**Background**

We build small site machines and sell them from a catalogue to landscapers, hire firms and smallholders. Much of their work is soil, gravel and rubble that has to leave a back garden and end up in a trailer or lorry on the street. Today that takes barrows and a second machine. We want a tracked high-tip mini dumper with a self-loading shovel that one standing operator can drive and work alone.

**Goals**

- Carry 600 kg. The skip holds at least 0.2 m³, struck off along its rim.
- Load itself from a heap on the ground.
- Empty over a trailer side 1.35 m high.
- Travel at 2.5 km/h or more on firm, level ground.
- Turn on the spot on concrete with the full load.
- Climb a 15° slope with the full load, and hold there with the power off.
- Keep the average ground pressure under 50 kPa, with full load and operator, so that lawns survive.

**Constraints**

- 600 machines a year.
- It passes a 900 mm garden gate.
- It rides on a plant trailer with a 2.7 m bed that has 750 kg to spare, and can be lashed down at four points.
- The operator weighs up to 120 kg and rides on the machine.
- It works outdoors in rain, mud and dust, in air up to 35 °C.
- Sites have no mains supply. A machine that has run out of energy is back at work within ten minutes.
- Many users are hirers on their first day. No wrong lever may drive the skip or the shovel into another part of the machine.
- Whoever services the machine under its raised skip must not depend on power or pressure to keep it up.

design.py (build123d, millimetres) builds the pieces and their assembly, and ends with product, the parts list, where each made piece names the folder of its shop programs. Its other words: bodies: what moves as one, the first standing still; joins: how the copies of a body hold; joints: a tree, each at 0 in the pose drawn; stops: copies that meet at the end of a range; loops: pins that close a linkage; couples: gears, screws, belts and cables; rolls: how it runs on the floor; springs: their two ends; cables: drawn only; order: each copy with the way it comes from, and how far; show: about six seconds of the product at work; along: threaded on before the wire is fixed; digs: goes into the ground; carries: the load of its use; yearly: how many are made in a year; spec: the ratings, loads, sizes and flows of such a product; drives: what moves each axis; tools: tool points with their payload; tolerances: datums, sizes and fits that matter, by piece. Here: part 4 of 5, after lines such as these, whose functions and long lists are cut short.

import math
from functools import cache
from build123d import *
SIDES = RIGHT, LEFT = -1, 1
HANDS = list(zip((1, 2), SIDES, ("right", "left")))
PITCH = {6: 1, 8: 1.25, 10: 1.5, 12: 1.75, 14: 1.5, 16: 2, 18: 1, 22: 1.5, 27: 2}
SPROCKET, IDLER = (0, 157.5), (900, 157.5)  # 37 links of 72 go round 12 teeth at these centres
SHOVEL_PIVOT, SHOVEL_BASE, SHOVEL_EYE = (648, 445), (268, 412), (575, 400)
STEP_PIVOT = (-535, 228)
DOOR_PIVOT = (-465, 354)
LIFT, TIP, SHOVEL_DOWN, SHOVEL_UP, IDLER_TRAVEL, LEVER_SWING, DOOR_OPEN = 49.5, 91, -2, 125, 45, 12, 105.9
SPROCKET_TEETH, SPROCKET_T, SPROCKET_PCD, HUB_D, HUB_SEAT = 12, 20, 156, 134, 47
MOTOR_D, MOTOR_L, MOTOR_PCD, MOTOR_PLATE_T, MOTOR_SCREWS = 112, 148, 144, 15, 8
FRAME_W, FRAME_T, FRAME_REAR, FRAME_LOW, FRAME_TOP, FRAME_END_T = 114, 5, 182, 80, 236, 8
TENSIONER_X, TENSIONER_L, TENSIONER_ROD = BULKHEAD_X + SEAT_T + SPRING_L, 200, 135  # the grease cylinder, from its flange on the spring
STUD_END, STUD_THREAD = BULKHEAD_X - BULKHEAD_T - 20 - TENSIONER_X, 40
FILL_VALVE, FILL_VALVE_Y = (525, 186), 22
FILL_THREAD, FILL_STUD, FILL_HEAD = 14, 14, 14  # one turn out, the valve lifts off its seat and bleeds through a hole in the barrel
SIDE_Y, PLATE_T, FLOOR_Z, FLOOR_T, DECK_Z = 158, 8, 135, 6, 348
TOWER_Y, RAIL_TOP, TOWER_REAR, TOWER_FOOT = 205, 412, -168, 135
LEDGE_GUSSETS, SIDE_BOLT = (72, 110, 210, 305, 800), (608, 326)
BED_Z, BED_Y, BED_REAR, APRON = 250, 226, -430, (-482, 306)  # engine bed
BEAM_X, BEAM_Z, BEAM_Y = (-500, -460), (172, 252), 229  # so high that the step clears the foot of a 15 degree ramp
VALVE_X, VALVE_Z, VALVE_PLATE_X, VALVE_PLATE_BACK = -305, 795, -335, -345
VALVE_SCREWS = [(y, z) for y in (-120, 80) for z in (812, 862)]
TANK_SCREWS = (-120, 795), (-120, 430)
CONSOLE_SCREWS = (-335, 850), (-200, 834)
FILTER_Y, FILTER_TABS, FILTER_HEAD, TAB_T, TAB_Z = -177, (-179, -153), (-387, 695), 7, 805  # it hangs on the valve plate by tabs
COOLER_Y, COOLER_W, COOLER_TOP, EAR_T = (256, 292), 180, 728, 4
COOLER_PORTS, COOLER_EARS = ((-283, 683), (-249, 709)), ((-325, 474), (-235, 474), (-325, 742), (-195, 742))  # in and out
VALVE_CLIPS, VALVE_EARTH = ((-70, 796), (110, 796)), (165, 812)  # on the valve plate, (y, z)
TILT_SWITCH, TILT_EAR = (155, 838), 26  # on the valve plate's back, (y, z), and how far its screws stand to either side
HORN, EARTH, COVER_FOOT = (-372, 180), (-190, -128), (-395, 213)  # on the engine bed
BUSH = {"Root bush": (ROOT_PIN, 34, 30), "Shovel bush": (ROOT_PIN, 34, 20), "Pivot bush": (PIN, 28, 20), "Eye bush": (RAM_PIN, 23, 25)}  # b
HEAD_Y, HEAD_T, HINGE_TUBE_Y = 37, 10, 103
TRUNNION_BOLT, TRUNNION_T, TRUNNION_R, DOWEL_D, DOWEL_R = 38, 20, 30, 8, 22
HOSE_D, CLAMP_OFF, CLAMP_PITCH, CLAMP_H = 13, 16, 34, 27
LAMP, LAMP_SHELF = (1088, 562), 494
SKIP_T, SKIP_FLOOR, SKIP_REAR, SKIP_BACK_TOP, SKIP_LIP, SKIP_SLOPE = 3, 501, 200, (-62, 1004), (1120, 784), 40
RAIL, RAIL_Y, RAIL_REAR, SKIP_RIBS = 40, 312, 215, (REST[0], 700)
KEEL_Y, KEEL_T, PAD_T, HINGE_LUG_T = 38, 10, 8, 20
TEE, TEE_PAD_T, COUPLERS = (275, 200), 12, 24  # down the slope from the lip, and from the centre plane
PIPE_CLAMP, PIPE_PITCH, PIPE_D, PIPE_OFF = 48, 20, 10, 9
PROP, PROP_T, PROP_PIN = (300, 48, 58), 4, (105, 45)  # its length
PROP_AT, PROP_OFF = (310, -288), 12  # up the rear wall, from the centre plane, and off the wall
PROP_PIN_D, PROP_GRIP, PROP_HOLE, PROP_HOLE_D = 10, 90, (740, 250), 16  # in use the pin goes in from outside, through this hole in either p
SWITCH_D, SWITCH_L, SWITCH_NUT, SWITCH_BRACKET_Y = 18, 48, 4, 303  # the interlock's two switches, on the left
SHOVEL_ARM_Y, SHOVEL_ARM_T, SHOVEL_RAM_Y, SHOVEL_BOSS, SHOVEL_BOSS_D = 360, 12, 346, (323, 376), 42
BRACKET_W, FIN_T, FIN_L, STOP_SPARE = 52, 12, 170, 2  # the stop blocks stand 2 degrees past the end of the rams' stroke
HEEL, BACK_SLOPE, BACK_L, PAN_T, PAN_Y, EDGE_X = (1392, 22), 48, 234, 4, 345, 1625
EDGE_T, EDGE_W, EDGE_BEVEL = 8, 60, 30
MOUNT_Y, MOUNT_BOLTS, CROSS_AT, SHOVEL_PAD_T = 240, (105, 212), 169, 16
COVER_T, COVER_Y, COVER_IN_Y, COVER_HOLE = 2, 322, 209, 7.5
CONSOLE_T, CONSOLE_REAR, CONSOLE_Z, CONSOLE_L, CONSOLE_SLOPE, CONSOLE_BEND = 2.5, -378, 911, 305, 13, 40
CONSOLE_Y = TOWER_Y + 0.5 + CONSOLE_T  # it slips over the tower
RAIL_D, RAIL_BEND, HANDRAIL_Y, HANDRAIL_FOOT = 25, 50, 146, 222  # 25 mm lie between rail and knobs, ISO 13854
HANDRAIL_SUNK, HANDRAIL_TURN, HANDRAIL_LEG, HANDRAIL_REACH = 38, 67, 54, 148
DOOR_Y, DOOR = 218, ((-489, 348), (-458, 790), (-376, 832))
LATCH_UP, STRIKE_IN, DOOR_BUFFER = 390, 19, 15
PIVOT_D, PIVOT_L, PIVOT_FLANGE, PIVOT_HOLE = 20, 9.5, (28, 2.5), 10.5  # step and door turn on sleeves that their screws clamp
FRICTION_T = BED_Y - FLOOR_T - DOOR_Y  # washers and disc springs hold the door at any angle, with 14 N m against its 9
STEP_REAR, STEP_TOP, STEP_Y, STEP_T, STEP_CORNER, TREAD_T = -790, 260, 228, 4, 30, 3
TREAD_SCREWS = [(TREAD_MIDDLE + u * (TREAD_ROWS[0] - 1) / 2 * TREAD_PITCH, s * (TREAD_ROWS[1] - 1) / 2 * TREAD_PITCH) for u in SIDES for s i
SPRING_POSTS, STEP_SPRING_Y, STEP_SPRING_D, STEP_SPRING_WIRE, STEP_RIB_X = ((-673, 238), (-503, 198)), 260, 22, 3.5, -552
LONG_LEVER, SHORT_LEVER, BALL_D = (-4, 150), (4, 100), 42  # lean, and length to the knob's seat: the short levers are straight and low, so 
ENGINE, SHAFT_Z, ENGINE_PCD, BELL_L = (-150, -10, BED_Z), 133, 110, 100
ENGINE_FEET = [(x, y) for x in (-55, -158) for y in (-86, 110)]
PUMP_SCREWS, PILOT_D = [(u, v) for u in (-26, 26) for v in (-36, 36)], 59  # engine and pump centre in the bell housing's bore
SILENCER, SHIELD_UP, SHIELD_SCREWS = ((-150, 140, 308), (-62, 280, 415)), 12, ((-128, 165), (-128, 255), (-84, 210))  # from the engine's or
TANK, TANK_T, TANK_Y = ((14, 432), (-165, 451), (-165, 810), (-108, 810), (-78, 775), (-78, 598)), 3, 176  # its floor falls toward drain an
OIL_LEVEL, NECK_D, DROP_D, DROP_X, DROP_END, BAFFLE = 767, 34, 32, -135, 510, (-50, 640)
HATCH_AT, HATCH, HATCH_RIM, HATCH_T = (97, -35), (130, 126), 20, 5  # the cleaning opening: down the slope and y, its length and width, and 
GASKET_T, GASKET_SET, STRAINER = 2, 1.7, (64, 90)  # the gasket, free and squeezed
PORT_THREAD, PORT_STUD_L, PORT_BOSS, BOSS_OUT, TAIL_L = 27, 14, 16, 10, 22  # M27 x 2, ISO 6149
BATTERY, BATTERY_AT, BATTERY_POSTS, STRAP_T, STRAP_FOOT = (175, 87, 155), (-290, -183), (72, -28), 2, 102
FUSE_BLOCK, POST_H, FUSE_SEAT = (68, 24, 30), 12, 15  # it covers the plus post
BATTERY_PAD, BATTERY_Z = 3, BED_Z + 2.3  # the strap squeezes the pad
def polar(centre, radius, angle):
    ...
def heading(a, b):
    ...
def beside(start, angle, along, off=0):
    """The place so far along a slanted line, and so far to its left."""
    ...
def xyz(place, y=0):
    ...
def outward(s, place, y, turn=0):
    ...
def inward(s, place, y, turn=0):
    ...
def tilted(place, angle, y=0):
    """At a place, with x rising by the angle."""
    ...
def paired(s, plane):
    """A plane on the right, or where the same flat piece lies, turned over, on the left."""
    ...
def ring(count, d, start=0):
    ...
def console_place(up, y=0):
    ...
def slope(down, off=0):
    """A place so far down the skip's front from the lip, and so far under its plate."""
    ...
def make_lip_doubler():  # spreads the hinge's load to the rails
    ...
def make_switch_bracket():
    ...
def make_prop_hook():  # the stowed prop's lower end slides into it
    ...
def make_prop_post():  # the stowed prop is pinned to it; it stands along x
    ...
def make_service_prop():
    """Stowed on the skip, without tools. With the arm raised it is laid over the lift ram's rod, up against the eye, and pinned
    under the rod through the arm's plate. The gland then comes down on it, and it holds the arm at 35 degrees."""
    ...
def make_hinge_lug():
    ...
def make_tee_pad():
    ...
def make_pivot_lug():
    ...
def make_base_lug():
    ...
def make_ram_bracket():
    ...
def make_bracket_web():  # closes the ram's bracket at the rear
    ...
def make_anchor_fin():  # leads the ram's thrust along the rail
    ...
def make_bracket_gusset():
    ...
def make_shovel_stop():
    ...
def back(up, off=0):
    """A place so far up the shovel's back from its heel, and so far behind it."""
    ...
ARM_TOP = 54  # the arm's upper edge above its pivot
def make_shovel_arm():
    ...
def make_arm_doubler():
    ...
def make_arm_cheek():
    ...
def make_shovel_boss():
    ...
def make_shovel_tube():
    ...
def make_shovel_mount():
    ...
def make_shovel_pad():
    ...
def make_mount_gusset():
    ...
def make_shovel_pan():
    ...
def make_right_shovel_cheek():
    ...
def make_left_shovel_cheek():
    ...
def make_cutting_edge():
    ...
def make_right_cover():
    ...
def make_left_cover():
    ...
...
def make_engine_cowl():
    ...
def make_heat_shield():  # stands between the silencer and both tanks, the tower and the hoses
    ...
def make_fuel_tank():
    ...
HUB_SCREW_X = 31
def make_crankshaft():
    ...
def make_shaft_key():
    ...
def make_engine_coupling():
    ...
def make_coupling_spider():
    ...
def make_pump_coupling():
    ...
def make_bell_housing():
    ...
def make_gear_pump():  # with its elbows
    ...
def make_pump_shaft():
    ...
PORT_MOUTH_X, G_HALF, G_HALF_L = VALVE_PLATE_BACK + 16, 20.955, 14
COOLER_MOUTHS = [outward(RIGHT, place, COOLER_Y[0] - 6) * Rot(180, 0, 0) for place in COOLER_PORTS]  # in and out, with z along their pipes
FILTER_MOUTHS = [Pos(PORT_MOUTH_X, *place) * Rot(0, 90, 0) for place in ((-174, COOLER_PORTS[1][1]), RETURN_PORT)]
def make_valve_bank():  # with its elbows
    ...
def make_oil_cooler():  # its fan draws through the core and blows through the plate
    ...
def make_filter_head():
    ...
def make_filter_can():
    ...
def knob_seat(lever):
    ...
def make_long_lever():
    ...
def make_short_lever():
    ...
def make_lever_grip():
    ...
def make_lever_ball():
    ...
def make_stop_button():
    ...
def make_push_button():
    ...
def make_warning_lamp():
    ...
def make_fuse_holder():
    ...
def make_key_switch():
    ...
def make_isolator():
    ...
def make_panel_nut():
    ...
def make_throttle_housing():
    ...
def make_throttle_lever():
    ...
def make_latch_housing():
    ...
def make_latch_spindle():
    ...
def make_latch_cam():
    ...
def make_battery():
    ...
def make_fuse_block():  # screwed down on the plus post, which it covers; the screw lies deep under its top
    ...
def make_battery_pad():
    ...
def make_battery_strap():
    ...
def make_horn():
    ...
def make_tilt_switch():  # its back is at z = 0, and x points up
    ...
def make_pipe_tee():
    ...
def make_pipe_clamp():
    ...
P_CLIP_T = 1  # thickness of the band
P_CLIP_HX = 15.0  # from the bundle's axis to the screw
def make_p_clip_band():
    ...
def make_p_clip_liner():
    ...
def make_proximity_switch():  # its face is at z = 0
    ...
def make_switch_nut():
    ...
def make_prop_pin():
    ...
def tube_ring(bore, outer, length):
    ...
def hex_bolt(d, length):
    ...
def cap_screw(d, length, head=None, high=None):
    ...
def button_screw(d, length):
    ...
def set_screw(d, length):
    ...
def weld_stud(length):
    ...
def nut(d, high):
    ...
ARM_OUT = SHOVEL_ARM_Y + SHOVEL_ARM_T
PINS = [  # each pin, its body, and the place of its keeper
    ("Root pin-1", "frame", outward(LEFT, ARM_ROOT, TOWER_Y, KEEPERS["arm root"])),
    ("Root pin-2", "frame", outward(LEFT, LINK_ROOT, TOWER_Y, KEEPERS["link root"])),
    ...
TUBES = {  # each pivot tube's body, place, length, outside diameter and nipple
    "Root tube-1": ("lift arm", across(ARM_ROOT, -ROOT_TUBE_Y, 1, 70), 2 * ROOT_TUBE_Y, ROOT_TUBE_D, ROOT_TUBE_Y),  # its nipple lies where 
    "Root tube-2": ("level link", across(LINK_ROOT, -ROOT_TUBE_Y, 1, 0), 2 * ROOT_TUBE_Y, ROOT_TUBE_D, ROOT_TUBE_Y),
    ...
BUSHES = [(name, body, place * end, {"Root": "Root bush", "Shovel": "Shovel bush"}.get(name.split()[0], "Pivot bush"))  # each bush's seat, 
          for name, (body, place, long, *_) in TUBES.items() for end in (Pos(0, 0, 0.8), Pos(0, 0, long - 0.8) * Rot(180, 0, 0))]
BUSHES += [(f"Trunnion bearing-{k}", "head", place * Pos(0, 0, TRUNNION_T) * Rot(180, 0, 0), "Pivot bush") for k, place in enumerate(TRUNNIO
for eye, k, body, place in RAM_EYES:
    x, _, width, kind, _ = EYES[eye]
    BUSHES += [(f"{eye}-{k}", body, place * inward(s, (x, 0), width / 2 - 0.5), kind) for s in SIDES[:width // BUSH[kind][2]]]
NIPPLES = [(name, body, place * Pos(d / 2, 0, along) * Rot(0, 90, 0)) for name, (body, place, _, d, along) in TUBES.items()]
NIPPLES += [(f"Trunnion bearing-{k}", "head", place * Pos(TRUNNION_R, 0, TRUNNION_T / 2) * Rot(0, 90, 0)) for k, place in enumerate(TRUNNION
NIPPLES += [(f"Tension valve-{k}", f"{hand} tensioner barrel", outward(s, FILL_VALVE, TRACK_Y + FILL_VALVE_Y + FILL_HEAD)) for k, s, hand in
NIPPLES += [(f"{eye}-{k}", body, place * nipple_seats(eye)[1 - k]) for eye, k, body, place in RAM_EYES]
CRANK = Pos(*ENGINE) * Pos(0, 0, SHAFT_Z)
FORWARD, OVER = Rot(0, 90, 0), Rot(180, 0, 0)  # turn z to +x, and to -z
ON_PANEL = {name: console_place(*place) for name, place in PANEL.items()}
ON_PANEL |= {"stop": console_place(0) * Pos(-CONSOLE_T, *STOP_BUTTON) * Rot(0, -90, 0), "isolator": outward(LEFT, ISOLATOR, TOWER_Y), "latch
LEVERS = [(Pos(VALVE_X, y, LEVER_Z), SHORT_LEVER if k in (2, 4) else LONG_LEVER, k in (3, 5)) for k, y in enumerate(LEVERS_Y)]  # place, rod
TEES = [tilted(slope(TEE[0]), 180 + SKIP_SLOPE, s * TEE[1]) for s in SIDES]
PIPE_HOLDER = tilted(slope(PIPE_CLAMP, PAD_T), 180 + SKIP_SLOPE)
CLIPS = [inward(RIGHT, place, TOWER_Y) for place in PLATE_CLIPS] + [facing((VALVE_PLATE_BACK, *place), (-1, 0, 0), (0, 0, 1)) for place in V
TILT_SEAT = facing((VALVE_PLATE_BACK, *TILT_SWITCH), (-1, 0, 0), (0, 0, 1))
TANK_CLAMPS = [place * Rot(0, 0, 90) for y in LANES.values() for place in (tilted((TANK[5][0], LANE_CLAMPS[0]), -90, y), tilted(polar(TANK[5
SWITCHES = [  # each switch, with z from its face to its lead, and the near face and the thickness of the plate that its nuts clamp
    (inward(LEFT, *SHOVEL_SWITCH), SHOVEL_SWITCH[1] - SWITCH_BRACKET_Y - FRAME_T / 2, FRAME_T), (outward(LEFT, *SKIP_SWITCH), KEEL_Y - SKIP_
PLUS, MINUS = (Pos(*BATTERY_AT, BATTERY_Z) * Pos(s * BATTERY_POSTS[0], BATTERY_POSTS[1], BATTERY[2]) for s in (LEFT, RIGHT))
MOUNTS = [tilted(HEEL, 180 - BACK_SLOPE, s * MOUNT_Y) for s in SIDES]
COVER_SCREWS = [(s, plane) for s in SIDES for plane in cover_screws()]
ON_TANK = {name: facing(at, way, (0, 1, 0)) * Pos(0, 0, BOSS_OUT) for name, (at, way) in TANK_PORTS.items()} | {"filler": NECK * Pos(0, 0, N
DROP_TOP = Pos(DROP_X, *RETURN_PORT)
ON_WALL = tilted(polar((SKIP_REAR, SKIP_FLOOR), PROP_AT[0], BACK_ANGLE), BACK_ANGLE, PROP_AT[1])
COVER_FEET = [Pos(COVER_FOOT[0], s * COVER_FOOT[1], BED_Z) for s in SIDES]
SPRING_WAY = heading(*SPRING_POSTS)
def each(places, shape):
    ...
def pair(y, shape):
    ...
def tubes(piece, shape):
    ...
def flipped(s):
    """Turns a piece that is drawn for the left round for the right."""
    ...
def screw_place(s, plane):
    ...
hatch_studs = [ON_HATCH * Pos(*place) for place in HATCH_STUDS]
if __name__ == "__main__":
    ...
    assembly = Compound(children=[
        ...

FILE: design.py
        tilted(slope(10, -SKIP_T), 180 + SKIP_SLOPE) * make_lip_doubler(),  # Lip doubler-1
        ON_WALL * Pos(-PROP[0] / 2, 0, 0) * make_prop_hook(),  # Prop hook-1
        ON_WALL * Pos(PROP_PIN[0], (PROP[1] + RAIL) / 2, 0) * Rot(0, -90, 0) * make_prop_post(),  # Prop post-1
        ON_WALL * Pos(0, 0, PROP_OFF) * make_service_prop(),  # Service prop-1
        ON_WALL * Pos(0, 0, PROP_OFF) * outward(RIGHT, PROP_PIN, PROP[1] / 2) * make_prop_pin(),  # Prop pin-1
        Pos(0, SWITCH_BRACKET_Y, 0) * make_switch_bracket(),  # Switch bracket-1
        *each([place for place, *_ in SWITCHES], make_proximity_switch()),  # Proximity switch
        *each([place * Pos(0, 0, z) for place, near, t in SWITCHES for z in (near - SWITCH_NUT, near + t)], make_switch_nut()),  # Switch nut
        *pair(HINGE_TUBE_Y + 0.5 + HINGE_LUG_T / 2, make_hinge_lug()),  # Hinge lug
        *each(TEES, make_tee_pad()),  # Tee pad
        *each([place * Pos(0, 0, TEE_PAD_T) for place in TEES], make_pipe_tee()),  # Pipe tee
        *each([place * Pos(0, 0, TEE_PAD_T + 22) for place in TEES], hex_bolt(8, 30)),  # Tee bolt
        *each([PIPE_HOLDER, *TANK_CLAMPS], make_pipe_clamp()),  # Pipe clamp
        *each([Pos(xyz(SHOVEL_PIVOT, s * y)) for s in SIDES for y in (RAIL_Y + 5, RAIL_Y - RAIL - 5)], make_pivot_lug()),  # Pivot lug
        *each([Pos(xyz(SHOVEL_BASE, s * (RAIL_Y + 10))) for s in SIDES], make_base_lug()),  # Base lug
        *each([Pos(xyz(SHOVEL_BASE)) * flipped(s) for s in SIDES], make_ram_bracket()),  # Ram bracket
        *each([Pos(SHOVEL_BASE[0] - (BRACKET_W + FIN_T) / 2, 0, 0) * flipped(s) for s in SIDES], make_bracket_web()),  # Bracket web
        *each([Pos(xyz(SHOVEL_BASE, s * (RAIL_Y - FIN_T / 2))) for s in SIDES], make_anchor_fin()),  # Anchor fin
        *each([Pos(SHOVEL_BASE[0] - 18, 0, 0) * flipped(s) for s in SIDES], make_bracket_gusset()),  # Bracket gusset
        *each([tilted(beside(SHOVEL_PIVOT, SHOVEL_UP + STOP_SPARE, 92, ARM_TOP), SHOVEL_UP + STOP_SPARE + 90, s * (RAIL_Y + ARM_OUT - 2) / 2) for s in SIDES], make_shovel_stop()),  # Shovel stop
        *pair(SHOVEL_ARM_Y + SHOVEL_ARM_T / 2, make_shovel_arm()),  # Shovel arm
        *pair(ARM_OUT + FLOOR_T / 2, make_arm_doubler()),  # Arm doubler
        *pair(SHOVEL_BOSS[0] + 1 + PLATE_T / 2, make_arm_cheek()),  # Arm cheek
        *tubes("Shovel boss", make_shovel_boss()),  # Shovel boss
        tilted(back(CROSS_AT, SHOVEL_PAD_T + PLATE_T + 25), -BACK_SLOPE, -SHOVEL_ARM_Y) * Rot(0, 0, 90) * make_shovel_tube(),  # Shovel tube-1
        *each([place * Pos(0, 0, SHOVEL_PAD_T) for place in MOUNTS], make_shovel_mount()),  # Shovel mount
        *each([Pos(0, s * MOUNT_Y + e * 28, 0) for s in SIDES for e in SIDES], make_mount_gusset()),  # Mount gusset
        *each(MOUNTS, make_shovel_pad()),  # Shovel pad
        *each([place * Pos(up, 0, SHOVEL_PAD_T + PLATE_T + 2.5) for place in MOUNTS for up in MOUNT_BOLTS], hex_bolt(12, 25)),  # Shovel bolt
        make_shovel_pan(),  # Shovel pan-1
        make_right_shovel_cheek(),  # Right shovel cheek-1
        make_left_shovel_cheek(),  # Left shovel cheek-1
        Pos(EDGE_X, 0, HEEL[1] - EDGE_T) * make_cutting_edge(),  # Cutting edge-1
        make_tank_shell(),  # Tank shell-1
        make_tank_front(),  # Tank front-1
        Pos(0, BAFFLE[0], 0) * make_tank_baffle(),  # Tank baffle-1
        NECK * make_filler_neck(),  # Filler neck-1
        DROP_TOP * Pos(-ELBOW_L, 0, 0) * FORWARD * make_return_elbow(),  # Return elbow-1
        DROP_TOP * OVER * make_drop_pipe(),  # Drop pipe-1
        *pair(TANK_Y + FRAME_T / 2, make_tank_end()),  # Tank end
        *each([outward(s, place, TANK_Y + FRAME_T) for s in SIDES for place in TANK_SCREWS], make_tank_spacer()),  # Tank spacer
        *each([place * Pos(0, 0, -PORT_BOSS) for place in ON_TANK.values()], make_tank_boss()),  # Tank boss
        ON_TANK["filler"] * make_filler_breather(),  # Filler breather-1
        ON_TANK["return"] * make_return_tail(),  # Return tail-1
        ON_TANK["suction"] * make_suction_tail(),  # Suction tail-1
        ON_TANK["suction"] * Pos(0, 0, -PORT_BOSS) * OVER * make_suction_strainer(),  # Suction strainer-1
        ON_HATCH * make_cover_gasket(),  # Cover gasket-1
        ON_HATCH * Pos(0, 0, GASKET_SET) * make_cleaning_cover(),  # Cleaning cover-1
        *each(hatch_studs, weld_stud(16)),  # Cover stud
        *each(TANK_CLAMPS, weld_stud(30)),  # Clamp stud
        *each([place * Pos(0, 0, GASKET_SET + HATCH_T) for place in hatch_studs] + [place * Pos(0, 0, 2 * PIPE_OFF) for place in TANK_CLAMPS], nut(6, 7)),  # Stud nut
        ON_TANK["drain"] * make_drain_plug(),  # Drain plug-1
        ON_TANK["leak oil"] * make_leak_oil_tail(),  # Leak oil tail-1
        *each([outward(s, place, TOWER_Y) for s in SIDES for place in TANK_SCREWS] + [Pos(VALVE_PLATE_BACK, y, z) * FORWARD * OVER for y, z in VALVE_SCREWS], hex_bolt(8, 20)),  # Bolt M8
        Pos(*ENGINE) * make_engine(),  # Engine-1
        Pos(*ENGINE) * make_engine_cowl(),  # Engine cowl-1
        Pos(*ENGINE) * make_fuel_tank(),  # Fuel tank-1
        Pos(*ENGINE) * make_heat_shield(),  # Heat shield-1
        *each([Pos(*ENGINE) * Pos(x, y, SILENCER[1][2] + SHIELD_UP + 1) for x, y in SHIELD_SCREWS], cap_screw(6, 10)),  # Shield screw
        *each([Pos(*ENGINE) * Pos(x, y, -FLOOR_T) * OVER for x, y in ENGINE_FEET], hex_bolt(10, 25)),  # Engine bolt
        CRANK * make_crankshaft(),  # Crankshaft-1
        CRANK * make_shaft_key(),  # Shaft key-1
        CRANK * make_engine_coupling(),  # Engine coupling hub-1
        CRANK * Pos(HUB_SCREW_X, 12.5 + 12, 0) * Rot(-90, 0, 0) * set_screw(6, 12),  # Set screw-1
        CRANK * make_coupling_spider(),  # Coupling spider-1
        CRANK * make_pump_coupling(),  # Pump coupling hub-1
        CRANK * make_bell_housing(),  # Bell housing-1
        *each([CRANK * Pos(10, y, z) * FORWARD for y, z in ring(4, ENGINE_PCD, 45)], cap_screw(8, 25)),  # Bell screw
        CRANK * Pos(BELL_L, 0, 0) * make_gear_pump(),  # Gear pump-1
        CRANK * Pos(BELL_L, 0, 0) * make_pump_shaft(),  # Pump shaft-1
        *each([CRANK * Pos(BELL_L + 14, y, z) * FORWARD for y, z in PUMP_SCREWS] + [PIPE_HOLDER * Pos(0, 0, 2 * PIPE_OFF)], cap_screw(6, 25)),  # Screw M6
        make_oil_cooler(),  # Oil cooler-1
        make_filter_head(),  # Filter head-1
        Pos(xyz(FILTER_HEAD, FILTER_Y)) * make_filter_can(),  # Filter can-1
        make_valve_bank(),  # Valve bank-1
        *each([place for place, kind, _ in LEVERS if kind == LONG_LEVER], make_long_lever()),  # Long lever
        *each([place for place, kind, _ in LEVERS if kind == SHORT_LEVER], make_short_lever()),  # Short lever
        *each([place * knob_seat(kind) for place, kind, ball in LEVERS if not ball], make_lever_grip()),  # Lever grip
        *each([place * knob_seat(kind) for place, kind, ball in LEVERS if ball], make_lever_ball()),  # Lever ball
        Pos(*BATTERY_AT, BED_Z) * make_battery_pad(),  # Battery pad-1
        Pos(*BATTERY_AT, BATTERY_Z) * make_battery(),  # Battery-1
        Pos(*BATTERY_AT, BED_Z) * make_battery_strap(),  # Battery strap-1
        *each([Pos(VALVE_PLATE_BACK - TAB_T, y, TAB_Z) * FORWARD * OVER for y in FILTER_TABS], hex_bolt(8, 16)),  # Hanger bolt
        PLUS * make_fuse_block(),  # Fuse block-1
        PLUS * Pos(0, 0, FUSE_SEAT) * button_screw(6, 10),  # Terminal screw-1
        *each([place * Pos(-P_CLIP_HX, 0, 0) for place in CLIPS], make_p_clip_band()),  # P-clip band
        *each([place * Pos(-P_CLIP_HX, 0, 0) for place in CLIPS], make_p_clip_liner()),  # P-clip liner
        *each([Pos(*EARTH, BED_Z), Pos(VALVE_PLATE_X, *VALVE_EARTH) * FORWARD], hex_bolt(8, 16)),  # Earth bolt
        Pos(*HORN, BED_Z) * make_horn(),  # Horn-1
        TILT_SEAT * make_tilt_switch(),  # Tilt switch-1
        *each([Pos(*HORN, BED_Z - FLOOR_T) * OVER, Pos(LAMP[0] - 4, 0, LAMP_SHELF - FLOOR_T) * OVER, Pos(*EARTH, BED_Z - FLOOR_T) * OVER, inward(RIGHT, SPRING_POSTS[0], STEP_Y - STEP_T)], nut(8, 6.8)),  # Nut M8
        make_console(),  # Console-1
        console_place(0) * make_console_back(),  # Console back-1
        console_place(HANDRAIL_FOOT, -HANDRAIL_Y) * Pos(0, 0, -HANDRAIL_SUNK) * make_handrail(),  # Handrail-1
        *each([console_place(HANDRAIL_FOOT, s * (HANDRAIL_Y + (RAIL_D + STEP_T) / 2)) * Pos(0, 0, -CONSOLE_T) for s in SIDES], make_handrail_gusset()),  # Handrail gusset
        ON_PANEL["key"] * make_key_switch(),  # Key switch-1
        ON_PANEL["stop"] * make_stop_button(),  # Emergency stop button-1
        ON_PANEL["horn"] * make_push_button(),  # Horn button-1
        ON_PANEL["light"] * make_push_button(),  # Light switch-1
        *each([ON_PANEL["charge"], ON_PANEL["oil"]], make_warning_lamp()),  # Warning lamp
        ON_PANEL["fuse"] * make_fuse_holder(),  # Fuse holder-1
        ON_PANEL["isolator"] * make_isolator(),  # Isolator-1
        ON_PANEL["throttle"] * make_throttle_housing(),  # Throttle housing-1
        ON_PANEL["throttle"] * Pos(0, 0, 18) * make_throttle_lever(),  # Throttle lever-1
        *each([place * Pos(0, 0, -{"isolator": PLATE_T, "latch": COVER_T}.get(name, CONSOLE_T)) * OVER for name, place in ON_PANEL.items()], make_panel_nut()),  # Panel nut
        make_right_cover(),  # Right cover-1
        make_left_cover(),  # Left cover-1
        *each([paired(s, mesh_plane("middle")) for s in SIDES], make_middle_mesh()),  # Middle mesh
        *each([paired(s, mesh_plane("front")) for s in SIDES], make_front_mesh()),  # Front mesh
        *each([paired(s, mesh_plane("lower")) for s in SIDES], make_lower_mesh()),  # Lower mesh
        *each([place * Pos(0, 0, FLOOR_T / 2) * Rot(90 + 90 * s, 0, 0) for s, place in zip(SIDES, COVER_FEET)], make_cover_foot()),  # Cover foot
        *each([screw_place(s, plane) for s, plane in COVER_SCREWS] + [outward(s, place, CONSOLE_Y) for s in SIDES for place in CONSOLE_SCREWS]
              + [Pos(*BATTERY_AT, BED_Z) * Pos(s * STRAP_FOOT, 0, STRAP_T) for s in SIDES] + [ON_PANEL["latch"] * Pos(0, 0, -22) * OVER]
              + [outward(RIGHT, place, TOWER_Y + FLOOR_T + EAR_T) for place in COOLER_EARS] + [place * Pos(0, 0, 2 * P_CLIP_T + 0.2) for place in CLIPS]
              + [TILT_SEAT * Pos(0, s * TILT_EAR, EAR_T) for s in SIDES], button_screw(6, 10)),  # Cover screw
        *each([Pos(x, y, STEP_TOP + TREAD_T) for x, y in TREAD_SCREWS] + [place * Pos(0, 0, -FLOOR_T) * OVER for place in COVER_FEET], button_screw(6, 16)),  # Long cover screw
        *each([Pos(x, y, STEP_TOP - STEP_T) * OVER for x, y in TREAD_SCREWS], nut(6, 5.2)),  # Nut M6
        make_service_door(),  # Service door-1
        door_place(LATCH_UP + 29) * Pos(0, 0, -COVER_T) * OVER * make_door_buffer(),  # Door buffer-1
        *each([outward(s, place, y) for place, y in ((DOOR_PIVOT, DOOR_Y), (STEP_PIVOT, STEP_Y)) for s in SIDES], make_pivot_sleeve()),  # Pivot sleeve
        *each([outward(s, DOOR_PIVOT, DOOR_Y) for s in SIDES], tube_ring(20.4, 40, FRICTION_T)),  # Friction washer
        *each([outward(s, DOOR_PIVOT, BED_Y) for s in SIDES], make_disc_spring()),  # Disc spring
        *each([outward(s, DOOR_PIVOT, DOOR_Y + PIVOT_L + PIVOT_FLANGE[1]) for s in SIDES], button_screw(10, 25)),  # Door pivot screw
        *each([inward(s, DOOR_PIVOT, DOOR_Y - COVER_T) for s in SIDES], nut(10, 8.4)),  # Door nut
        ON_PANEL["latch"] * make_latch_housing(),  # Latch housing-1
        ON_PANEL["latch"] * make_latch_spindle(),  # Latch spindle-1
        ON_PANEL["latch"] * make_latch_cam(),  # Latch cam-1
        make_step(),  # Step-1
        Pos(STEP_RIB_X, 0, STEP_TOP - STEP_T) * make_step_rib(),  # Step rib-1
        Pos(0, 0, STEP_TOP) * make_tread(),  # Tread-1
        *each([outward(s, STEP_PIVOT, STEP_Y + PIVOT_L + PIVOT_FLANGE[1]) for s in SIDES], hex_bolt(10, 30)),  # Step pivot screw
        *each([inward(s, STEP_PIVOT, STEP_Y - STEP_T) for s in SIDES], nut(10, 8.4)),  # Step nut
        outward(RIGHT, SPRING_POSTS[0], STEP_Y) * spring_post(STEP_SPRING_Y - STEP_Y, 13),  # Long spring post-1
        outward(RIGHT, SPRING_POSTS[1], BEAM_Y + PLATE_T) * spring_post(STEP_SPRING_Y - BEAM_Y - PLATE_T, PLATE_T),  # Short spring post-1
        tilted(polar(SPRING_POSTS[0], 5, SPRING_WAY), SPRING_WAY, -STEP_SPRING_Y) * FORWARD * make_step_spring(),  # Step spring-1
    ])


# The product

def copies(piece, *numbers):
    return [f"{piece}-{k}" for k in numbers]


def upto(piece, count, first=1):
    return copies(piece, *range(first, first + count))


def gussets(k):
    return upto("Ledge gusset", len(LEDGE_GUSSETS), len(LEDGE_GUSSETS) * (k - 1) + 1)


def made(material, finish, *names, **more):
    return {name: {"folder": name.lower().replace(" ", "_"), "material": material, "finish": finish, **more} for name in names}


def unit(sold_as, material, finish, grams, *threads):
    return {"bought": sold_as, "material": material, "finish": finish, "grams": grams} | ({"threads": list(threads)} if threads else {})


def thread(male, d, start, end):
    return {"male": male, "d": d, "pitch": PITCH[d], "from": list(start), "to": list(end)}


def stud(d, start, end):
    return thread(True, d, (0, 0, start), (0, 0, end))


def port_threads(mouths):
    return [{"male": False, "d": G_HALF, "pitch": 1.814, "from": list((mouth * Pos(0, 0, -G_HALF_L)).position), "to": list(mouth.position)} for mouth in mouths]


def standard(finish="zinc steel", **names):
    return {name.replace("_", " "): {"bought": size, "finish": finish} for name, size in names.items()}


def locked(finish="zinc steel", **names):
    return standard(finish, **{name: f"{size} with thread lock" for name, size in names.items()})


def joined(how, first, *others):
    return [[other, first, how] for other in others]


def put(way, *names, travel=900):
    return [{"put": [name], "from": list(way), "travel": travel} for name in names]


def lead_in(path, *names):
    """Pieces that come along several straight moves, given from their place outward."""
    return [{"put": [name], "path": [list(move) for move in path]} for name in names]

def drive_in(place, *names):
    """Screws, pins and bushes, which come along the z of their place."""
    return put(tuple((place * Pos(0, 0, 1)).position - place.position), *names, travel=60)


def group(name, first, *steps):
    return [{"group": name, "steps": [{"put": first if isinstance(first, list) else [first]}, *(step for some in steps for step in some)]}]


def hinge(name, on, moves, place, y=0, way=-1, **more):
    """A hinge across the machine; by default a positive angle raises what lies ahead of it."""
    return {"name": name, "type": "hinge", "on": on, "moves": moves, "at": list(xyz(place, y)), "axis": [0, way, 0], **more}


def loop(a, b, place, y=0):
    return {"between": [a, b], "at": list(xyz(place, y)), "axis": [0, 1, 0]}


def ram_joints(name, on, base, eye, stroke, y=0):
    way = list(xyz(polar((0, 0), 1, heading(base, eye))))
    return [hinge(f"{name} swing", on, f"{name} barrel", base, y), {"name": name, "type": "slide", "on": f"{name} barrel", "moves": f"{name} rod", "at": list(xyz(eye, y)), "axis": way}]


GREY, BLACK, ORANGE = "#3b3e44 paint", "#222326 paint", "#f03c08 paint"
S235, S355, DC01, SHAFT = "mild steel S235", "structural steel S355", "steel DC01", "hardened shaft steel"
UP, DOWN, AHEAD, ASTERN = (0, 0, 1), (0, 0, -1), (1, 0, 0), (-1, 0, 0)
UNDER_SLOPE, BEHIND_PAN = (tuple(xyz(polar((0, 0), 1, angle))) for angle in (SKIP_SLOPE - 90, 270 - BACK_SLOPE))
ENGINE_NAME = "single-cylinder petrol engine 420 cc, 10 kW (13.5 hp), electric start, automatic choke, low-oil switch, regulated 12 V 18 A charging, shaft 25 mm"
PUMP_NAME = "triple gear pump 3 x 3 cm3, 27 L/min at 3000 rpm, 150 bar"
MOTOR_NAME = "two-speed hydraulic travel motor with turning hub, 220 cm3 a turn, shifting itself to 440 under load, counterbalance valve, spring-applied parking brake 1000 N m, 150 bar"
VALVE_NAME = ("six-spool open-centre valve bank with three inlets, relief 150 bar, port reliefs 170 bar and 90 bar on the lift, two motor spools, five spring-centred levers, "
              "a detented two-position spool that adds the third inlet's oil to both motors, throttled shovel spool with pilot-operated check valves, "
              "normally closed 12 V 18 W blocking valves with amplifier plugs on tip raise and shovel lower")
COUPLING_NAME = "jaw coupling 55 mm, bores 25 keyed and 10 square"
LIFT_NAME = f"hydraulic cylinder 63/35 x {LIFT_STROKE} with load-holding valve set to 100 bar, 150 bar"
TIP_NAME = f"hydraulic trunnion cylinder 50/30 x {TIP_STROKE} with counterbalance valve, 150 bar"
SHOVEL_NAME = f"hydraulic cylinder 40/22 x {SHOVEL_STROKE}, 150 bar"
TENSIONER_NAME = "grease track tensioner, plunger 30 x 70, with spring flange, M16 stud and bleed hole"
CLIP_NAME = "P-clip 12 mm, band 15 wide, rubber-lined steel, M6"
TAPER_NAME = "taper roller bearing 30204, 20 x 47 x 15.25"
FILTER_NAME = "spin-on return filter 25 um, 30 L/min, with bypass, ports G1/2, can spigot M22 x 1.5"
PANEL_THREAD, PORT_STUD = stud(22, -18, 0), stud(PORT_THREAD, -PORT_STUD_L, 0)

pieces = {
    **made(S355, BLACK, "Chassis floor", "Chassis side", "Cross tube", "Cross plate", "Frame web", "Ram lug", "Deck ledge", "Ledge gusset", "Deck rail", "Tower side", "Root boss", "Valve plate", "Step beam", "Step lug", "Door lug",
           "Lift arm", "Arm web", "Level link", "Root tube", "Step", "Step rib", "Head plate", "Head tie", "Hinge tube", "Arm tube", "Link boss", "Lamp shelf", "Trunnion bearing", "Idler yoke"),
    **made(S235, BLACK, "Nose plate", "Nose rim", "Cover tab", "Door strike", "Cooler plate", "Engine bed", "Rest bracket", "Tank shell", "Tank front", "Tank end", "Tank spacer", "Tank boss",
           "Tank baffle", "Cleaning cover", "Filler neck", "Return elbow", "Drop pipe", "Console", "Console back", "Handrail gusset"),
    **made(S355, GREY, "Motor plate", "Yoke bed"),
    **made(S235, GREY, "Right track frame", "Left track frame", "Inner frame plate", "Frame end", "Motor rib", "Track slide", "Yoke rail", "Tension bulkhead", "Axle boss", "Tie lug", "Handrail", "Shovel pan", "Right shovel cheek", "Left shovel cheek"),
    **made(S355, GREY, "Shovel arm", "Arm doubler", "Arm cheek", "Shovel boss", "Shovel tube", "Shovel mount", "Mount gusset", "Shovel pad"),
    **made("wear steel 450 HB", GREY, "Cutting edge"),
    **made(S235, ORANGE, "Skip tub", "Right skip side", "Left skip side", "Spill guard", "Rim strip", "Lip bar", "Bracket gusset", "Tee pad", "Prop hook", "Switch bracket", "Cover foot"),
    **made(S355, ORANGE, "Rim tube", "Floor rail", "Slope rail", "Skip rib", "Prop post", "Keel", "Hinge pad", "Lip doubler", "Hinge lug", "Pivot lug", "Base lug", "Ram bracket", "Bracket web", "Anchor fin", "Shovel stop"),
    **made(DC01, ORANGE, "Right cover", "Left cover", "Service door", "Middle mesh", "Front mesh", "Lower mesh"),
    **made(S355, "#a01510 paint", "Service prop"),
    **made(S235, "zinc steel", "Keeper", "Pin cap", "Spring seat", "Seat pilot", "Recoil stop", "Battery strap"),
    **made(SHAFT, "zinc steel", "Root pin", "Lift base pin", "Lift eye pin", "Arm pin", "Hinge pin", "Tip eye pin", "Link pin"),
    **made("alloy steel 42CrMo4", "zinc steel", "Shovel pin", "Ram base pin", "Ram eye pin"),
    **made("steel C45", "zinc steel", "Roller axle", "Idler axle", "Pivot sleeve"),
    **made("wear steel 450 HB", BLACK, "Sprocket"),  # hard as sold, so no quench follows its bore and holes
    **made("cast iron", BLACK, "Roller", "Idler"),
    **made("spring steel", "blackened steel", "Recoil spring"),
    **made("stainless steel 304", "stainless steel", "Step spring", "Heat shield"),
    **made("aluminium 5052-H32", "aluminium", "Tread"),
    **made("rubber NBR", "black rubber", "Cover gasket"),
    **locked("blackened steel", Motor_screw="ISO4762 M10x30", Sprocket_screw="ISO4762 M10x35"),
    **locked(Roller_screw="ISO4762 M12x35", Idler_screw="ISO10642 M12x30", Yoke_bolt="ISO4017 M12x25", Side_bolt="ISO4017 M10x16", Rest_bolt="ISO4017 M10x20",
             Clamp_bolt="ISO4017 M8x40", Trunnion_bolt="ISO4017 M10x30", Pin_bolt="ISO4017 M10x20", Keeper_bolt="ISO4017 M8x12", Tee_bolt="ISO4017 M8x30", Shovel_bolt="ISO4017 M12x25",
             Bolt_M8="ISO4017 M8x20", Engine_bolt="ISO4017 M10x25", Bell_screw="ISO4762 M8x25", Screw_M6="ISO4762 M6x25", Hanger_bolt="ISO4017 M8x16", Set_screw="ISO4026 M6x12", Cover_screw="ISO7380 M6x10", Long_cover_screw="ISO7380 M6x16"),
    **locked(Nut_M16="ISO4032 M16", Step_nut="ISO4032 M10", Door_nut="ISO4032 M10", Nut_M8="ISO4032 M8"),
    **standard(Washer_M12="ISO7089 M12", Earth_bolt="ISO4017 M8x16", Nut_M6="ISO4032 M6", Stud_nut="ISO7040 M6", Shield_screw="ISO4762 M6x10", Step_pivot_screw="ISO4017 M10x30", Door_pivot_screw="ISO7380 M10x25"),
    **standard("steel", Dowel=f"ISO2338 {DOWEL_D}x28", Bearing_inner_ring="BEARING 6204", Bearing_outer_ring="BEARING 6204"),
    "Taper bearing outer ring": unit(TAPER_NAME, "bearing steel 100Cr6", "steel", 40), "Taper bearing inner ring": unit(TAPER_NAME, "bearing steel 100Cr6", "steel", 80),
    "Bearing shim": unit("shim ring DIN 988, 20 x 28 x 0.5", "steel", "steel", 1.2),
    **{name: unit(f"weld stud M6 x {long}, ISO 13918 PT, steel 4.8, copper plated", S235, "copper plated steel", grams, stud(6, 2, long)) for name, long, grams in (("Cover stud", 16, 3), ("Clamp stud", 30, 5.5))},
    "Wheel sleeve": unit("hardened inner ring LR 20 x 25 x 12.5", "bearing steel 100Cr6", "steel", 17),
    "Shim": unit("shim washer 13 x 28 x 1", "steel", "zinc steel", 4),
    "Wheel seal": unit("rotary shaft seal 25 x 47 x 7", "rubber NBR", "black rubber", 16),
    "Tensioner barrel": unit(TENSIONER_NAME, "steel", BLACK, 2400, thread(True, 16, (STUD_END, 0, 0), (STUD_END + STUD_THREAD, 0, 0)),
                             *(thread(False, FILL_THREAD, *((FILL_VALVE[0] - TENSIONER_X, s * y, FILL_VALVE[1] - IDLER[1]) for y in (FILL_VALVE_Y, FILL_VALVE_Y - FILL_STUD - 1))) for s in SIDES)),
    "Tension valve": unit("track tensioner fill and bleed valve M14 x 1.5, 600 bar", "steel", "zinc steel", 45, stud(FILL_THREAD, -FILL_STUD, 0), thread(False, 6, (0, 0, FILL_HEAD - 8), (0, 0, FILL_HEAD))),
    "Tensioner rod": unit(TENSIONER_NAME, "steel, hard chromed", "chrome", 730, thread(False, 12, (-22, 0, 0), (0, 0, 0))),
    "Grommet": unit("rubber grommet for a 16 mm hole, 10 mm wall", "rubber EPDM", "black rubber", 3),
    "Door buffer": unit("self-adhesive rubber bumper 14 x 15", "rubber EPDM", "black rubber", 3),
    "Root bush": unit("wrapped composite bush 30 x 34 x 30 with oil hole", "steel with bronze lining", "bronze", 45),
    "Shovel bush": unit("wrapped composite bush 30 x 34 x 20 with oil hole", "steel with bronze lining", "bronze", 30),
    "Eye bush": unit("wrapped composite bush 20 x 23 x 25 with oil hole", "steel with bronze lining", "bronze", 19),
    "Pivot bush": unit("wrapped composite bush 25 x 28 x 20 with oil hole", "steel with bronze lining", "bronze", 19),
    "Grease nipple": unit("grease nipple M6, DIN 71412 A, with dust cap", "steel", "#c8281e plastic", 4, stud(6, -5, 0)),
    "Rubber track": unit("rubber track 180 x 72 x 37 with steel cord and iron cores", "rubber NR", "#343434 rubber", 26000),
    "Track motor": unit(MOTOR_NAME, "cast iron", BLACK, 12500, *(thread(False, 10, (x, y, 0), (x, y, 15)) for x, y in ring(MOTOR_SCREWS, MOTOR_PCD, 22.5))),
    "Drive hub": unit(MOTOR_NAME, "cast iron", GREY, 7500, *(thread(False, 10, (x, y, 30), (x, y, HUB_SEAT)) for x, y in ring(MOTOR_SCREWS, SPROCKET_PCD))),
    "Shackle": unit("bow shackle 7 mm with screw pin", "steel", "zinc steel", 65, thread(False, 8, (-14, 0, 0), (-6, 0, 0))),
    "Shackle pin": unit("bow shackle 7 mm with screw pin", "steel", "zinc steel", 28, thread(True, 8, (-14, 0, 0), (-6, 0, 0))),
    "Rest buffer": unit("rubber buffer 40 x 30 with M8 stud", "rubber NR", "black rubber", 60, stud(8, -10, 0)),
    "Hose clamp": unit(f"twin hose clamp {HOSE_D} mm, DIN 3015-3", "PP", "black plastic", 35),
    "Pipe clamp": unit("twin pipe clamp 10 mm, DIN 3015-3", "PP", "black plastic", 14),
    "P-clip band": unit(CLIP_NAME, "zinc steel", "zinc steel", 10.1), "P-clip liner": unit(CLIP_NAME, "rubber", "black rubber", 1.8) | {"flexible": True},
    "Oil cooler": unit("oil cooler 1.8 kW at 40 K with guarded fan 12 V 60 W, G1/2", "aluminium", BLACK, 3000, *port_threads(COOLER_MOUTHS)),
    "Pipe tee": unit("hydraulic tee block G1/4 with quick coupler", "steel", "blackened steel", 480),
    "Lift ram barrel": unit(LIFT_NAME, "steel", BLACK, 9500), "Lift ram rod": unit(LIFT_NAME, "steel, hard chromed", "chrome", 6200),
    "Tip ram barrel": unit(TIP_NAME, "steel", GREY, 5200), "Tip ram rod": unit(TIP_NAME, "steel, hard chromed", "chrome", 3400),
    "Shovel ram barrel": unit(SHOVEL_NAME, "steel", BLACK, 2000), "Shovel ram rod": unit(SHOVEL_NAME, "steel, hard chromed", "chrome", 1300),
    "Filler breather": unit("filler and breather cap with dipstick, M27 x 2", "PA6", "black plastic", 70, PORT_STUD),
    "Drain plug": unit("magnetic drain plug with bonded seal, M27 x 2", "steel", "zinc steel", 130, PORT_STUD),
    "Leak oil tail": unit("hose tail 6 mm, M27 x 2", "steel", "zinc steel", 130, PORT_STUD),
    "Return tail": unit("hose tail 13 mm with check valve, M27 x 2", "steel", "zinc steel", 110, PORT_STUD),
    "Suction tail": unit("hose tail 19 mm with long stud, M27 x 2", "steel", "zinc steel", 140, stud(PORT_THREAD, -PORT_BOSS - PORT_STUD_L, 0)),
    "Suction strainer": unit("pleated suction strainer 64 x 90, 125 um, 400 cm2, M27 x 2", "stainless steel", "stainless steel", 160, thread(False, PORT_THREAD, (0, 0, 0), (0, 0, PORT_BOSS))),
    "Filter head": unit(FILTER_NAME, "cast aluminium", "aluminium", 520, thread(True, 22, xyz(FILTER_HEAD, FILTER_Y) - (0, 0, 12), xyz(FILTER_HEAD, FILTER_Y)), *port_threads(FILTER_MOUTHS)),
    "Filter can": unit("spin-on filter can 76 x 87, 25 um, M22 x 1.5", "pressed steel", BLACK, 330, thread(False, 22, (0, 0, -14), (0, 0, 0))),
    "Engine": unit(ENGINE_NAME, "cast aluminium", "aluminium", 25000, *(thread(False, 10, (x, y, 0), (x, y, 22)) for x, y in ENGINE_FEET),
                   *(thread(False, 8, (-18, y, SHAFT_Z + z), (0, y, SHAFT_Z + z)) for y, z in ring(4, ENGINE_PCD, 45)),
                   *(thread(False, 6, (x, y, SILENCER[1][2]), (x, y, SILENCER[1][2] + SHIELD_UP)) for x, y in SHIELD_SCREWS)),
    "Engine cowl": unit(ENGINE_NAME, "pressed steel", BLACK, 6000), "Fuel tank": unit(ENGINE_NAME, "pressed steel", BLACK, 1800), "Crankshaft": unit(ENGINE_NAME, "forged steel", "steel", 340),
    "Shaft key": unit("parallel key DIN6885 B 8 x 7 x 30", "steel C45", "steel", 13),
    "Engine coupling hub": unit(COUPLING_NAME, "aluminium", "aluminium", 190, thread(False, 6, (HUB_SCREW_X, 12.5, 0), (HUB_SCREW_X, 27, 0))),
    "Coupling spider": unit(COUPLING_NAME, "rubber NBR", "black rubber", 20), "Pump coupling hub": unit(COUPLING_NAME, "aluminium", "aluminium", 175),
    "Bell housing": unit("bell housing for a group 1 pump on a 110 mm engine flange", "cast aluminium", "aluminium", 560, *(thread(False, 6, (BELL_L - 12, y, z), (BELL_L, y, z)) for y, z in PUMP_SCREWS)),
    "Gear pump": unit(PUMP_NAME, "aluminium", "aluminium", 3000), "Pump shaft": unit(PUMP_NAME, "steel", "steel", 65),
    "Valve bank": unit(VALVE_NAME, "cast iron", BLACK, 11000, *(thread(False, 8, (VALVE_PLATE_X, y, z), (VALVE_PLATE_X + 18, y, z)) for y, z in VALVE_SCREWS)),
    **{name: unit(VALVE_NAME, "steel", "zinc steel", 90, thread(True, 8, knob_seat(kind).position, (knob_seat(kind) * Pos(0, 0, 12)).position)) for name, kind in (("Long lever", LONG_LEVER), ("Short lever", SHORT_LEVER))},
    "Lever grip": unit("taper grip M8", "PP", "black plastic", 22, thread(False, 8, (0, 0, 0), (0, 0, 12))),
    "Lever ball": unit(f"ball knob {BALL_D} M8", "PP", "black plastic", 38, thread(False, 8, (0, 0, 0), (0, 0, 12))),
    "Battery": unit("lead-acid starter battery 12 V 18 Ah, YTX20", "ABS", "black plastic", 5600,
                    *(thread(False, 6, *((s * BATTERY_POSTS[0], BATTERY_POSTS[1], BATTERY[2] + up) for up in (0, POST_H))) for s in SIDES)),
    **standard(Terminal_screw="ISO7380 M6x10"),  # it carries current, and goes in dry
    "Fuse block": unit("covered battery terminal fuse block, 150 A and 30 A", "PA6", "red plastic", 110),
    "Proximity switch": unit("inductive proximity switch M18 x 1, 8 mm, normally open, 12 V, IP67", "brass", "nickel", 50, stud(SWITCH_D, 0, SWITCH_L - 8)),
    "Switch nut": unit("lock nut M18 x 1", "brass", "nickel", 8, thread(False, SWITCH_D, (0, 0, 0), (0, 0, SWITCH_NUT))),
    "Battery pad": unit("self-adhesive rubber pad 3 mm", "rubber NBR", "black rubber", 50),
    "Horn": unit("disc horn 12 V 3 A", "steel", BLACK, 220, stud(8, -18, 0)),
    "Tilt switch": unit("two-axis tilt switch 66 x 32 x 12 for upright mounting, closed within 3 degrees of level, 12 V, IP67", "PA6", "black plastic", 30),
    "Work lamp": unit("LED work lamp 12 V 15 W", "aluminium", "chrome", 280, thread(True, 8, (-4, 0, LAMP_SHELF - LAMP[1] - 14), (-4, 0, LAMP_SHELF - LAMP[1]))),
    "Lamp lens": unit("LED work lamp 12 V 15 W", "PC", "#eef2f5 plastic", 20),
    "Key switch": unit("ignition key switch 22 mm, stop, run and start, 12 V 20 A", "zinc", "black plastic", 90, PANEL_THREAD),
    "Emergency stop button": unit("emergency stop button 22 mm, 40 mm head, 1 NO + 1 NC", "PA6", "red plastic", 60, PANEL_THREAD),
    "Horn button": unit("sealed push button 22 mm, 12 V 10 A", "PA6", "black plastic", 30, PANEL_THREAD),
    "Light switch": unit("sealed latching push switch 22 mm, 12 V 10 A", "PA6", "black plastic", 30, PANEL_THREAD),
    "Warning lamp": unit("signal lamp 22 mm, LED, 12 V", "PC", "red plastic", 18, PANEL_THREAD),
    "Fuse holder": unit("panel fuse holder with 20 A fuse", "PA6", "black plastic", 25, PANEL_THREAD),
    "Isolator": unit("battery isolator switch with removable key, 12 V 100 A", "PA6", "red plastic", 110, PANEL_THREAD),
    "Throttle housing": unit("throttle control with friction lever", "PA6", "black plastic", 50, PANEL_THREAD), "Throttle lever": unit("throttle control with friction lever", "steel", "black plastic", 35),
    "Latch housing": unit("quarter-turn cam latch 22 mm", "zinc", "black paint", 45, PANEL_THREAD), "Latch cam": unit("quarter-turn cam latch 22 mm", "steel", "zinc steel", 16),
    "Latch spindle": unit("quarter-turn cam latch 22 mm", "zinc", "black paint", 45, thread(False, 6, (0, 0, -21.8), (0, 0, -8))),
    "Panel nut": unit("panel nut M22 x 1.5", "brass", "nickel", 10, thread(False, 22, (0, 0, 0), (0, 0, 5))),
    "Friction washer": unit("friction washer 40 x 20.4 x 2", "phenolic laminate", "#4a3524 plastic", 3),
    "Disc spring": unit("conical spring washer 40 x 20.4 x 1, 2.3 high when free, 950 N at 1.5", "spring steel", "blackened steel", 7),
    "Prop pin": unit(f"ball lock pin {PROP_PIN_D} x {PROP_GRIP}, T handle, stainless, 43 kN double shear", "stainless steel", "stainless steel", 78),
    "Long spring post": unit("headed and grooved spring anchor 10 x 44, M8", "steel", "zinc steel", 30, stud(8, -13, 0)),
    "Short spring post": unit("headed and grooved spring anchor 10 x 35, M8, with thread lock", "steel", "zinc steel", 22, stud(8, -PLATE_T, 0)),
}
pieces["Tank boss"]["threads"] = [thread(False, PORT_THREAD, (0, 0, 0), (0, 0, PORT_BOSS))]
for eye, (_, d, _, kind, _) in EYES.items():
    pieces[eye]["threads"] = [thread(False, 6, seat.position, (seat * Pos(0, 0, (BUSH[kind][1] - d) / 2)).position) for seat in nipple_seats(eye)]

bush_names = [f"{kind}-{sum(other == kind for *_, other in BUSHES[:k + 1])}" for k, (*_, kind) in enumerate(BUSHES)]
lever_names = [f"{'Long' if kind == LONG_LEVER else 'Short'} lever-{sum(other == kind for _, other, _ in LEVERS[:k + 1])}" for k, (_, kind, _) in enumerate(LEVERS)]
knob_names = [f"Lever {'ball' if ball else 'grip'}-{sum(other == ball for *_, other in LEVERS[:k + 1])}" for k, (*_, ball) in enumerate(LEVERS)]
SPOOLS = "right track lever", "left track lever", "fast travel lever", "lift lever", "tip lever", "shovel lever"
WHEEL_NAMES = [(f"Roller-{k}", f"Roller axle-{k}", f"roller {k}") for k in (1, 2, 3, 4)] + [(f"Idler-{k}", f"Idler axle-{k}", f"{hand} idler") for k, _, hand in HANDS]


def rings(w, which):
    """The inner or outer rings of a wheel's two bearings."""
    return upto(f"Bearing {which} ring", 2, 2 * w + 1) if w < 4 else upto(f"Taper bearing {which} ring", 2, 2 * w - 7)


bodies = {
    "frame": ["Chassis floor-1"],
    "lift arm": [*upto("Lift arm", 2), "Arm web-1"],
    "level link": [*upto("Level link", 2), *upto("Hose clamp", 6), *upto("Clamp bolt", 6), *upto("Pin cap", 2, 3), *upto("Pin bolt", 2, len(PINS) + 3)],
    "head": [*upto("Head plate", 2), "Head tie-1", "Grommet-1", *upto("Dowel", 4), "Lamp shelf-1", "Work lamp-1", "Lamp lens-1", "Nut M8-2", *upto("Trunnion bearing", 2), *upto("Trunnion bolt", 4)],
    "skip": ["Skip tub-1", "Right skip side-1", "Left skip side-1", "Spill guard-1", "Lip bar-1", "Hinge pad-1", "Lip doubler-1", "Service prop-1", "Prop pin-1", "Prop hook-1", "Prop post-1", "Pipe clamp-1", "Screw M6-5",
             "Switch bracket-1", *upto("Switch nut", 4), *upto("Skip rib", 4), *upto("Pivot lug", 4), *upto("Pin bolt", 2, len(PINS) + 1),
             *(name for piece in ("Rim tube", "Rim strip", "Floor rail", "Slope rail", "Keel", "Hinge lug", "Tee pad", "Pipe tee", "Tee bolt", "Base lug", "Ram bracket", "Bracket web", "Anchor fin",
                                 "Bracket gusset", "Shovel stop", "Pin cap", "Proximity switch") for name in upto(piece, 2))],
    "shovel": ["Shovel pan-1", "Right shovel cheek-1", "Left shovel cheek-1", "Cutting edge-1", "Shovel tube-1", *upto("Mount gusset", 4), *upto("Shovel bolt", 4), *upto("Washer M12", 4, 9),
               *(name for piece in ("Shovel arm", "Arm doubler", "Arm cheek", "Shovel mount", "Shovel pad") for name in upto(piece, 2))],
    "lift ram barrel": ["Lift ram barrel-1"], "lift ram rod": ["Lift ram rod-1"], "tip ram barrel": ["Tip ram barrel-1"], "tip ram rod": ["Tip ram rod-1"],
    "step": ["Step-1", "Step rib-1", "Tread-1", *upto("Long cover screw", 4), *upto("Nut M6", 4), "Nut M8-4", *upto("Pivot sleeve", 2, 3), *upto("Step pivot screw", 2), *upto("Step nut", 2), "Long spring post-1"],
    "door": ["Service door-1", "Door buffer-1", "Latch housing-1", f"Panel nut-{len(ON_PANEL)}", *(name for piece in ("Pivot sleeve", "Friction washer", "Disc spring", "Door pivot screw", "Door nut") for name in upto(piece, 2))],
    "latch": ["Latch spindle-1", "Latch cam-1", "Cover screw-15"], "throttle": ["Throttle lever-1"],
    **{f"shackle {k}": [f"Shackle-{k}", f"Shackle pin-{k}"] for k in (1, 2, 3, 4)},
    "crankshaft": ["Crankshaft-1", "Shaft key-1", "Engine coupling hub-1", "Set screw-1", "Coupling spider-1", "Pump coupling hub-1", "Pump shaft-1"],
    **{name: [lever, knob] for name, lever, knob in zip(SPOOLS, lever_names, knob_names)},
    **{body: [wheel, *rings(w, "outer"), *upto("Wheel seal", 2, 2 * w + 1)] for w, (wheel, _, body) in enumerate(WHEEL_NAMES)}}
for k, s, hand in HANDS:
    bodies |= {f"{hand} sprocket": [f"Drive hub-{k}", f"Sprocket-{k}", *upto("Sprocket screw", MOTOR_SCREWS, MOTOR_SCREWS * (k - 1) + 1)],
               f"{hand} yoke": [*(f"{piece}-{k}" for piece in ("Idler yoke", "Idler axle", "Tensioner rod", "Yoke bolt")), *upto("Idler screw", 2, 2 * k - 1),
                                *rings(k + 3, "inner"), *upto("Bearing shim", 2, 2 * k - 1), *(name for piece in ("Wheel sleeve", "Shim") for name in upto(piece, 2, 2 * k + 7))],
               f"{hand} tensioner barrel": [f"Tensioner barrel-{k}", f"Tension valve-{k}", f"Nut M16-{k}"],
               f"{hand} shovel ram barrel": [f"Shovel ram barrel-{k}"], f"{hand} shovel ram rod": [f"Shovel ram rod-{k}"]}
for k, (name, body, _) in enumerate(PINS, 1):
    bodies[body] += [name, f"Keeper-{k}", f"Pin bolt-{k}", f"Keeper bolt-{k}"]
for name, (body, *_) in TUBES.items():
    bodies[body].append(name)
for name, (_, body, *_) in zip(bush_names + upto("Grease nipple", len(NIPPLES)), BUSHES + NIPPLES):
    bodies[body].append(name)

OUTSIDE, INSIDE = {RIGHT: (1, 3), LEFT: (6, 8)}, {RIGHT: (2, 4), LEFT: (5, 7)}  # the copies on each wall of a track frame
# Welds are MAG fillets: unbroken on tank and tub, stitched along the rails. The meshes are spot welded
joins = [
    *joined("weld", "Chassis floor-1", *upto("Chassis side", 2), *upto("Cross tube", 2), *upto("Ram lug", 2), "Nose plate-1"),
    *joined("weld", "Cross plate-1", "Chassis floor-1", *upto("Chassis side", 2), *upto("Ram lug", 2), *upto("Motor plate", 2)), *joined("weld", "Step-1", "Step rib-1"),
    *joined("weld", "Nose plate-1", "Nose rim-1"), *joined("weld", "Valve plate-1", "Door strike-1", *upto("Tower side", 2)), *joined("weld", "Tower side-1", "Cooler plate-1"),
    *joined("weld", "Engine bed-1", *upto("Chassis side", 2), *upto("Door lug", 2)), *joined("weld", "Step beam-1", *upto("Chassis side", 2), *upto("Step lug", 2)),
    *joined("weld", "Arm web-1", *upto("Lift arm", 2)), *joined("weld", "Root tube-1", *upto("Lift arm", 2)), *joined("weld", "Root tube-2", *upto("Level link", 2)),
    *joined("weld", "Skip tub-1", "Right skip side-1", "Left skip side-1", "Spill guard-1", "Lip bar-1", "Hinge pad-1", "Lip doubler-1", "Prop hook-1", "Prop post-1", *upto("Skip rib", 4),
            *(name for piece in ("Floor rail", "Slope rail", "Keel", "Tee pad") for name in upto(piece, 2))),
    *joined("weld", "Hinge pad-1", *upto("Hinge lug", 2)), *joined("weld", "Floor rail-2", "Switch bracket-1"),
    *joined("weld", "Shovel pan-1", "Right shovel cheek-1", "Left shovel cheek-1", "Cutting edge-1", *upto("Shovel pad", 2)),
    *joined("weld", "Tank shell-1", "Tank front-1", *upto("Tank end", 2), *upto("Tank boss", 4), "Tank baffle-1"),
    *joined("weld", "Tank front-1", *upto("Tank end", 2), "Filler neck-1", *upto("Cover stud", len(HATCH_STUDS)), *upto("Clamp stud", len(TANK_CLAMPS))),
    *joined("weld", "Filler neck-1", "Tank boss-5"), *joined("weld", "Return elbow-1", "Tank boss-1", "Drop pipe-1"), *joined("snap", "Prop post-1", "Prop pin-1"), *joined("snap", "Service prop-1", "Prop pin-1"),
    *joined("weld", "Console-1", "Console back-1", "Handrail-1"), *joined("glue", "Engine bed-1", "Battery pad-1"), *joined("glue", "Service door-1", "Door buffer-1"), *joined("glue", "Work lamp-1", "Lamp lens-1"),
    *([bush, tube, "press"] for bush, (tube, *_) in zip(bush_names, BUSHES))]
for w, (wheel, shaft, _) in enumerate(WHEEL_NAMES):
    joins += joined("press", wheel, *rings(w, "outer"), *upto("Wheel seal", 2, 2 * w + 1)) + joined("press", shaft, *rings(w, "inner"))
for k, s, hand in HANDS:
    for first, *others in (
            (f"Deck ledge-{k}", f"Chassis side-{k}", f"Deck rail-{k}", f"Tower side-{k}"), (f"Chassis side-{k}", "Nose plate-1"), (f"Tank end-{k}", *upto("Tank spacer", 2, 2 * k - 1)),
            (f"Spring seat-{k}", f"Recoil stop-{k}", f"Seat pilot-{k}"), *((name, f"Chassis side-{k}", f"Deck ledge-{k}") for name in gussets(k)),
            (f"Tower side-{k}", f"Deck rail-{k}", *upto("Root boss", 2, 2 * k - 1), *upto("Cover tab", 4, 4 * k - 3)),
            (f"{hand.title()} track frame-1", f"Inner frame plate-{k}", f"Frame end-{k}", f"Track slide-{k}", f"Tension bulkhead-{k}", f"Tie lug-{2 * k}", f"Yoke bed-{k}", f"Yoke rail-{3 * k - 2}", *copies("Axle boss", *OUTSIDE[s])),
            (f"Inner frame plate-{k}", *upto("Cross tube", 2), f"Frame end-{k}", f"Motor plate-{k}", f"Tension bulkhead-{k}", f"Yoke bed-{k}", f"Yoke rail-{k + 1}", *copies("Axle boss", *INSIDE[s])),
            (f"Frame end-{k}", f"Frame end-{k + 2}", f"Motor plate-{k}", f"Tie lug-{2 * k - 1}"), (f"Frame end-{k + 2}", f"Motor plate-{k}"),
            *((plate, *upto("Motor rib", 2, 2 * k - 1)) for plate in (f"Frame end-{k + 2}", f"Motor plate-{k}")), (f"Frame web-{k}", "Cross tube-1", f"Chassis side-{k}", f"Inner frame plate-{k}"),
            (f"Handrail gusset-{k}", "Console-1", "Handrail-1"),
            (f"Head plate-{k}", "Hinge tube-1", "Arm tube-1", f"Link boss-{k}", "Head tie-1", "Lamp shelf-1"),
            (f"{hand.title()} skip side-1", f"Rim tube-{k}", f"Rim strip-{k}", f"Bracket gusset-{k}"), (f"Rim tube-{k}", "Spill guard-1"), (f"Keel-{k}", *upto("Skip rib", 2, 2 * k - 1)),
            (f"Floor rail-{k}", f"Slope rail-{k}", f"Base lug-{k}", f"Shovel stop-{k}", *upto("Pivot lug", 2, 2 * k - 1), *upto("Skip rib", 2, 2 * k - 1)), (f"Slope rail-{k}", "Lip bar-1"),
            (f"Ram bracket-{k}", f"Base lug-{k}", f"Bracket gusset-{k}", f"Bracket web-{k}"), (f"Bracket web-{k}", f"Base lug-{k}", f"Floor rail-{k}"),
            (f"Anchor fin-{k}", f"Floor rail-{k}", f"Base lug-{k}", f"Bracket web-{k}"),
            (f"Shovel arm-{k}", "Shovel tube-1", f"Arm doubler-{k}", f"Shovel boss-{k}"), (f"Shovel boss-{k}", f"Arm cheek-{k}"),
            (f"Shovel mount-{k}", "Shovel tube-1", *upto("Mount gusset", 2, 2 * k - 1)), ("Shovel tube-1", *upto("Mount gusset", 2, 2 * k - 1)),
            (f"{hand.title()} cover-1", f"Middle mesh-{k}", f"Front mesh-{k}", f"Lower mesh-{k}", f"Cover foot-{k}")):
        joins += joined("weld", first, *others)
    joins += joined("press", f"Head plate-{k}", *upto("Dowel", 2, 2 * k - 1))
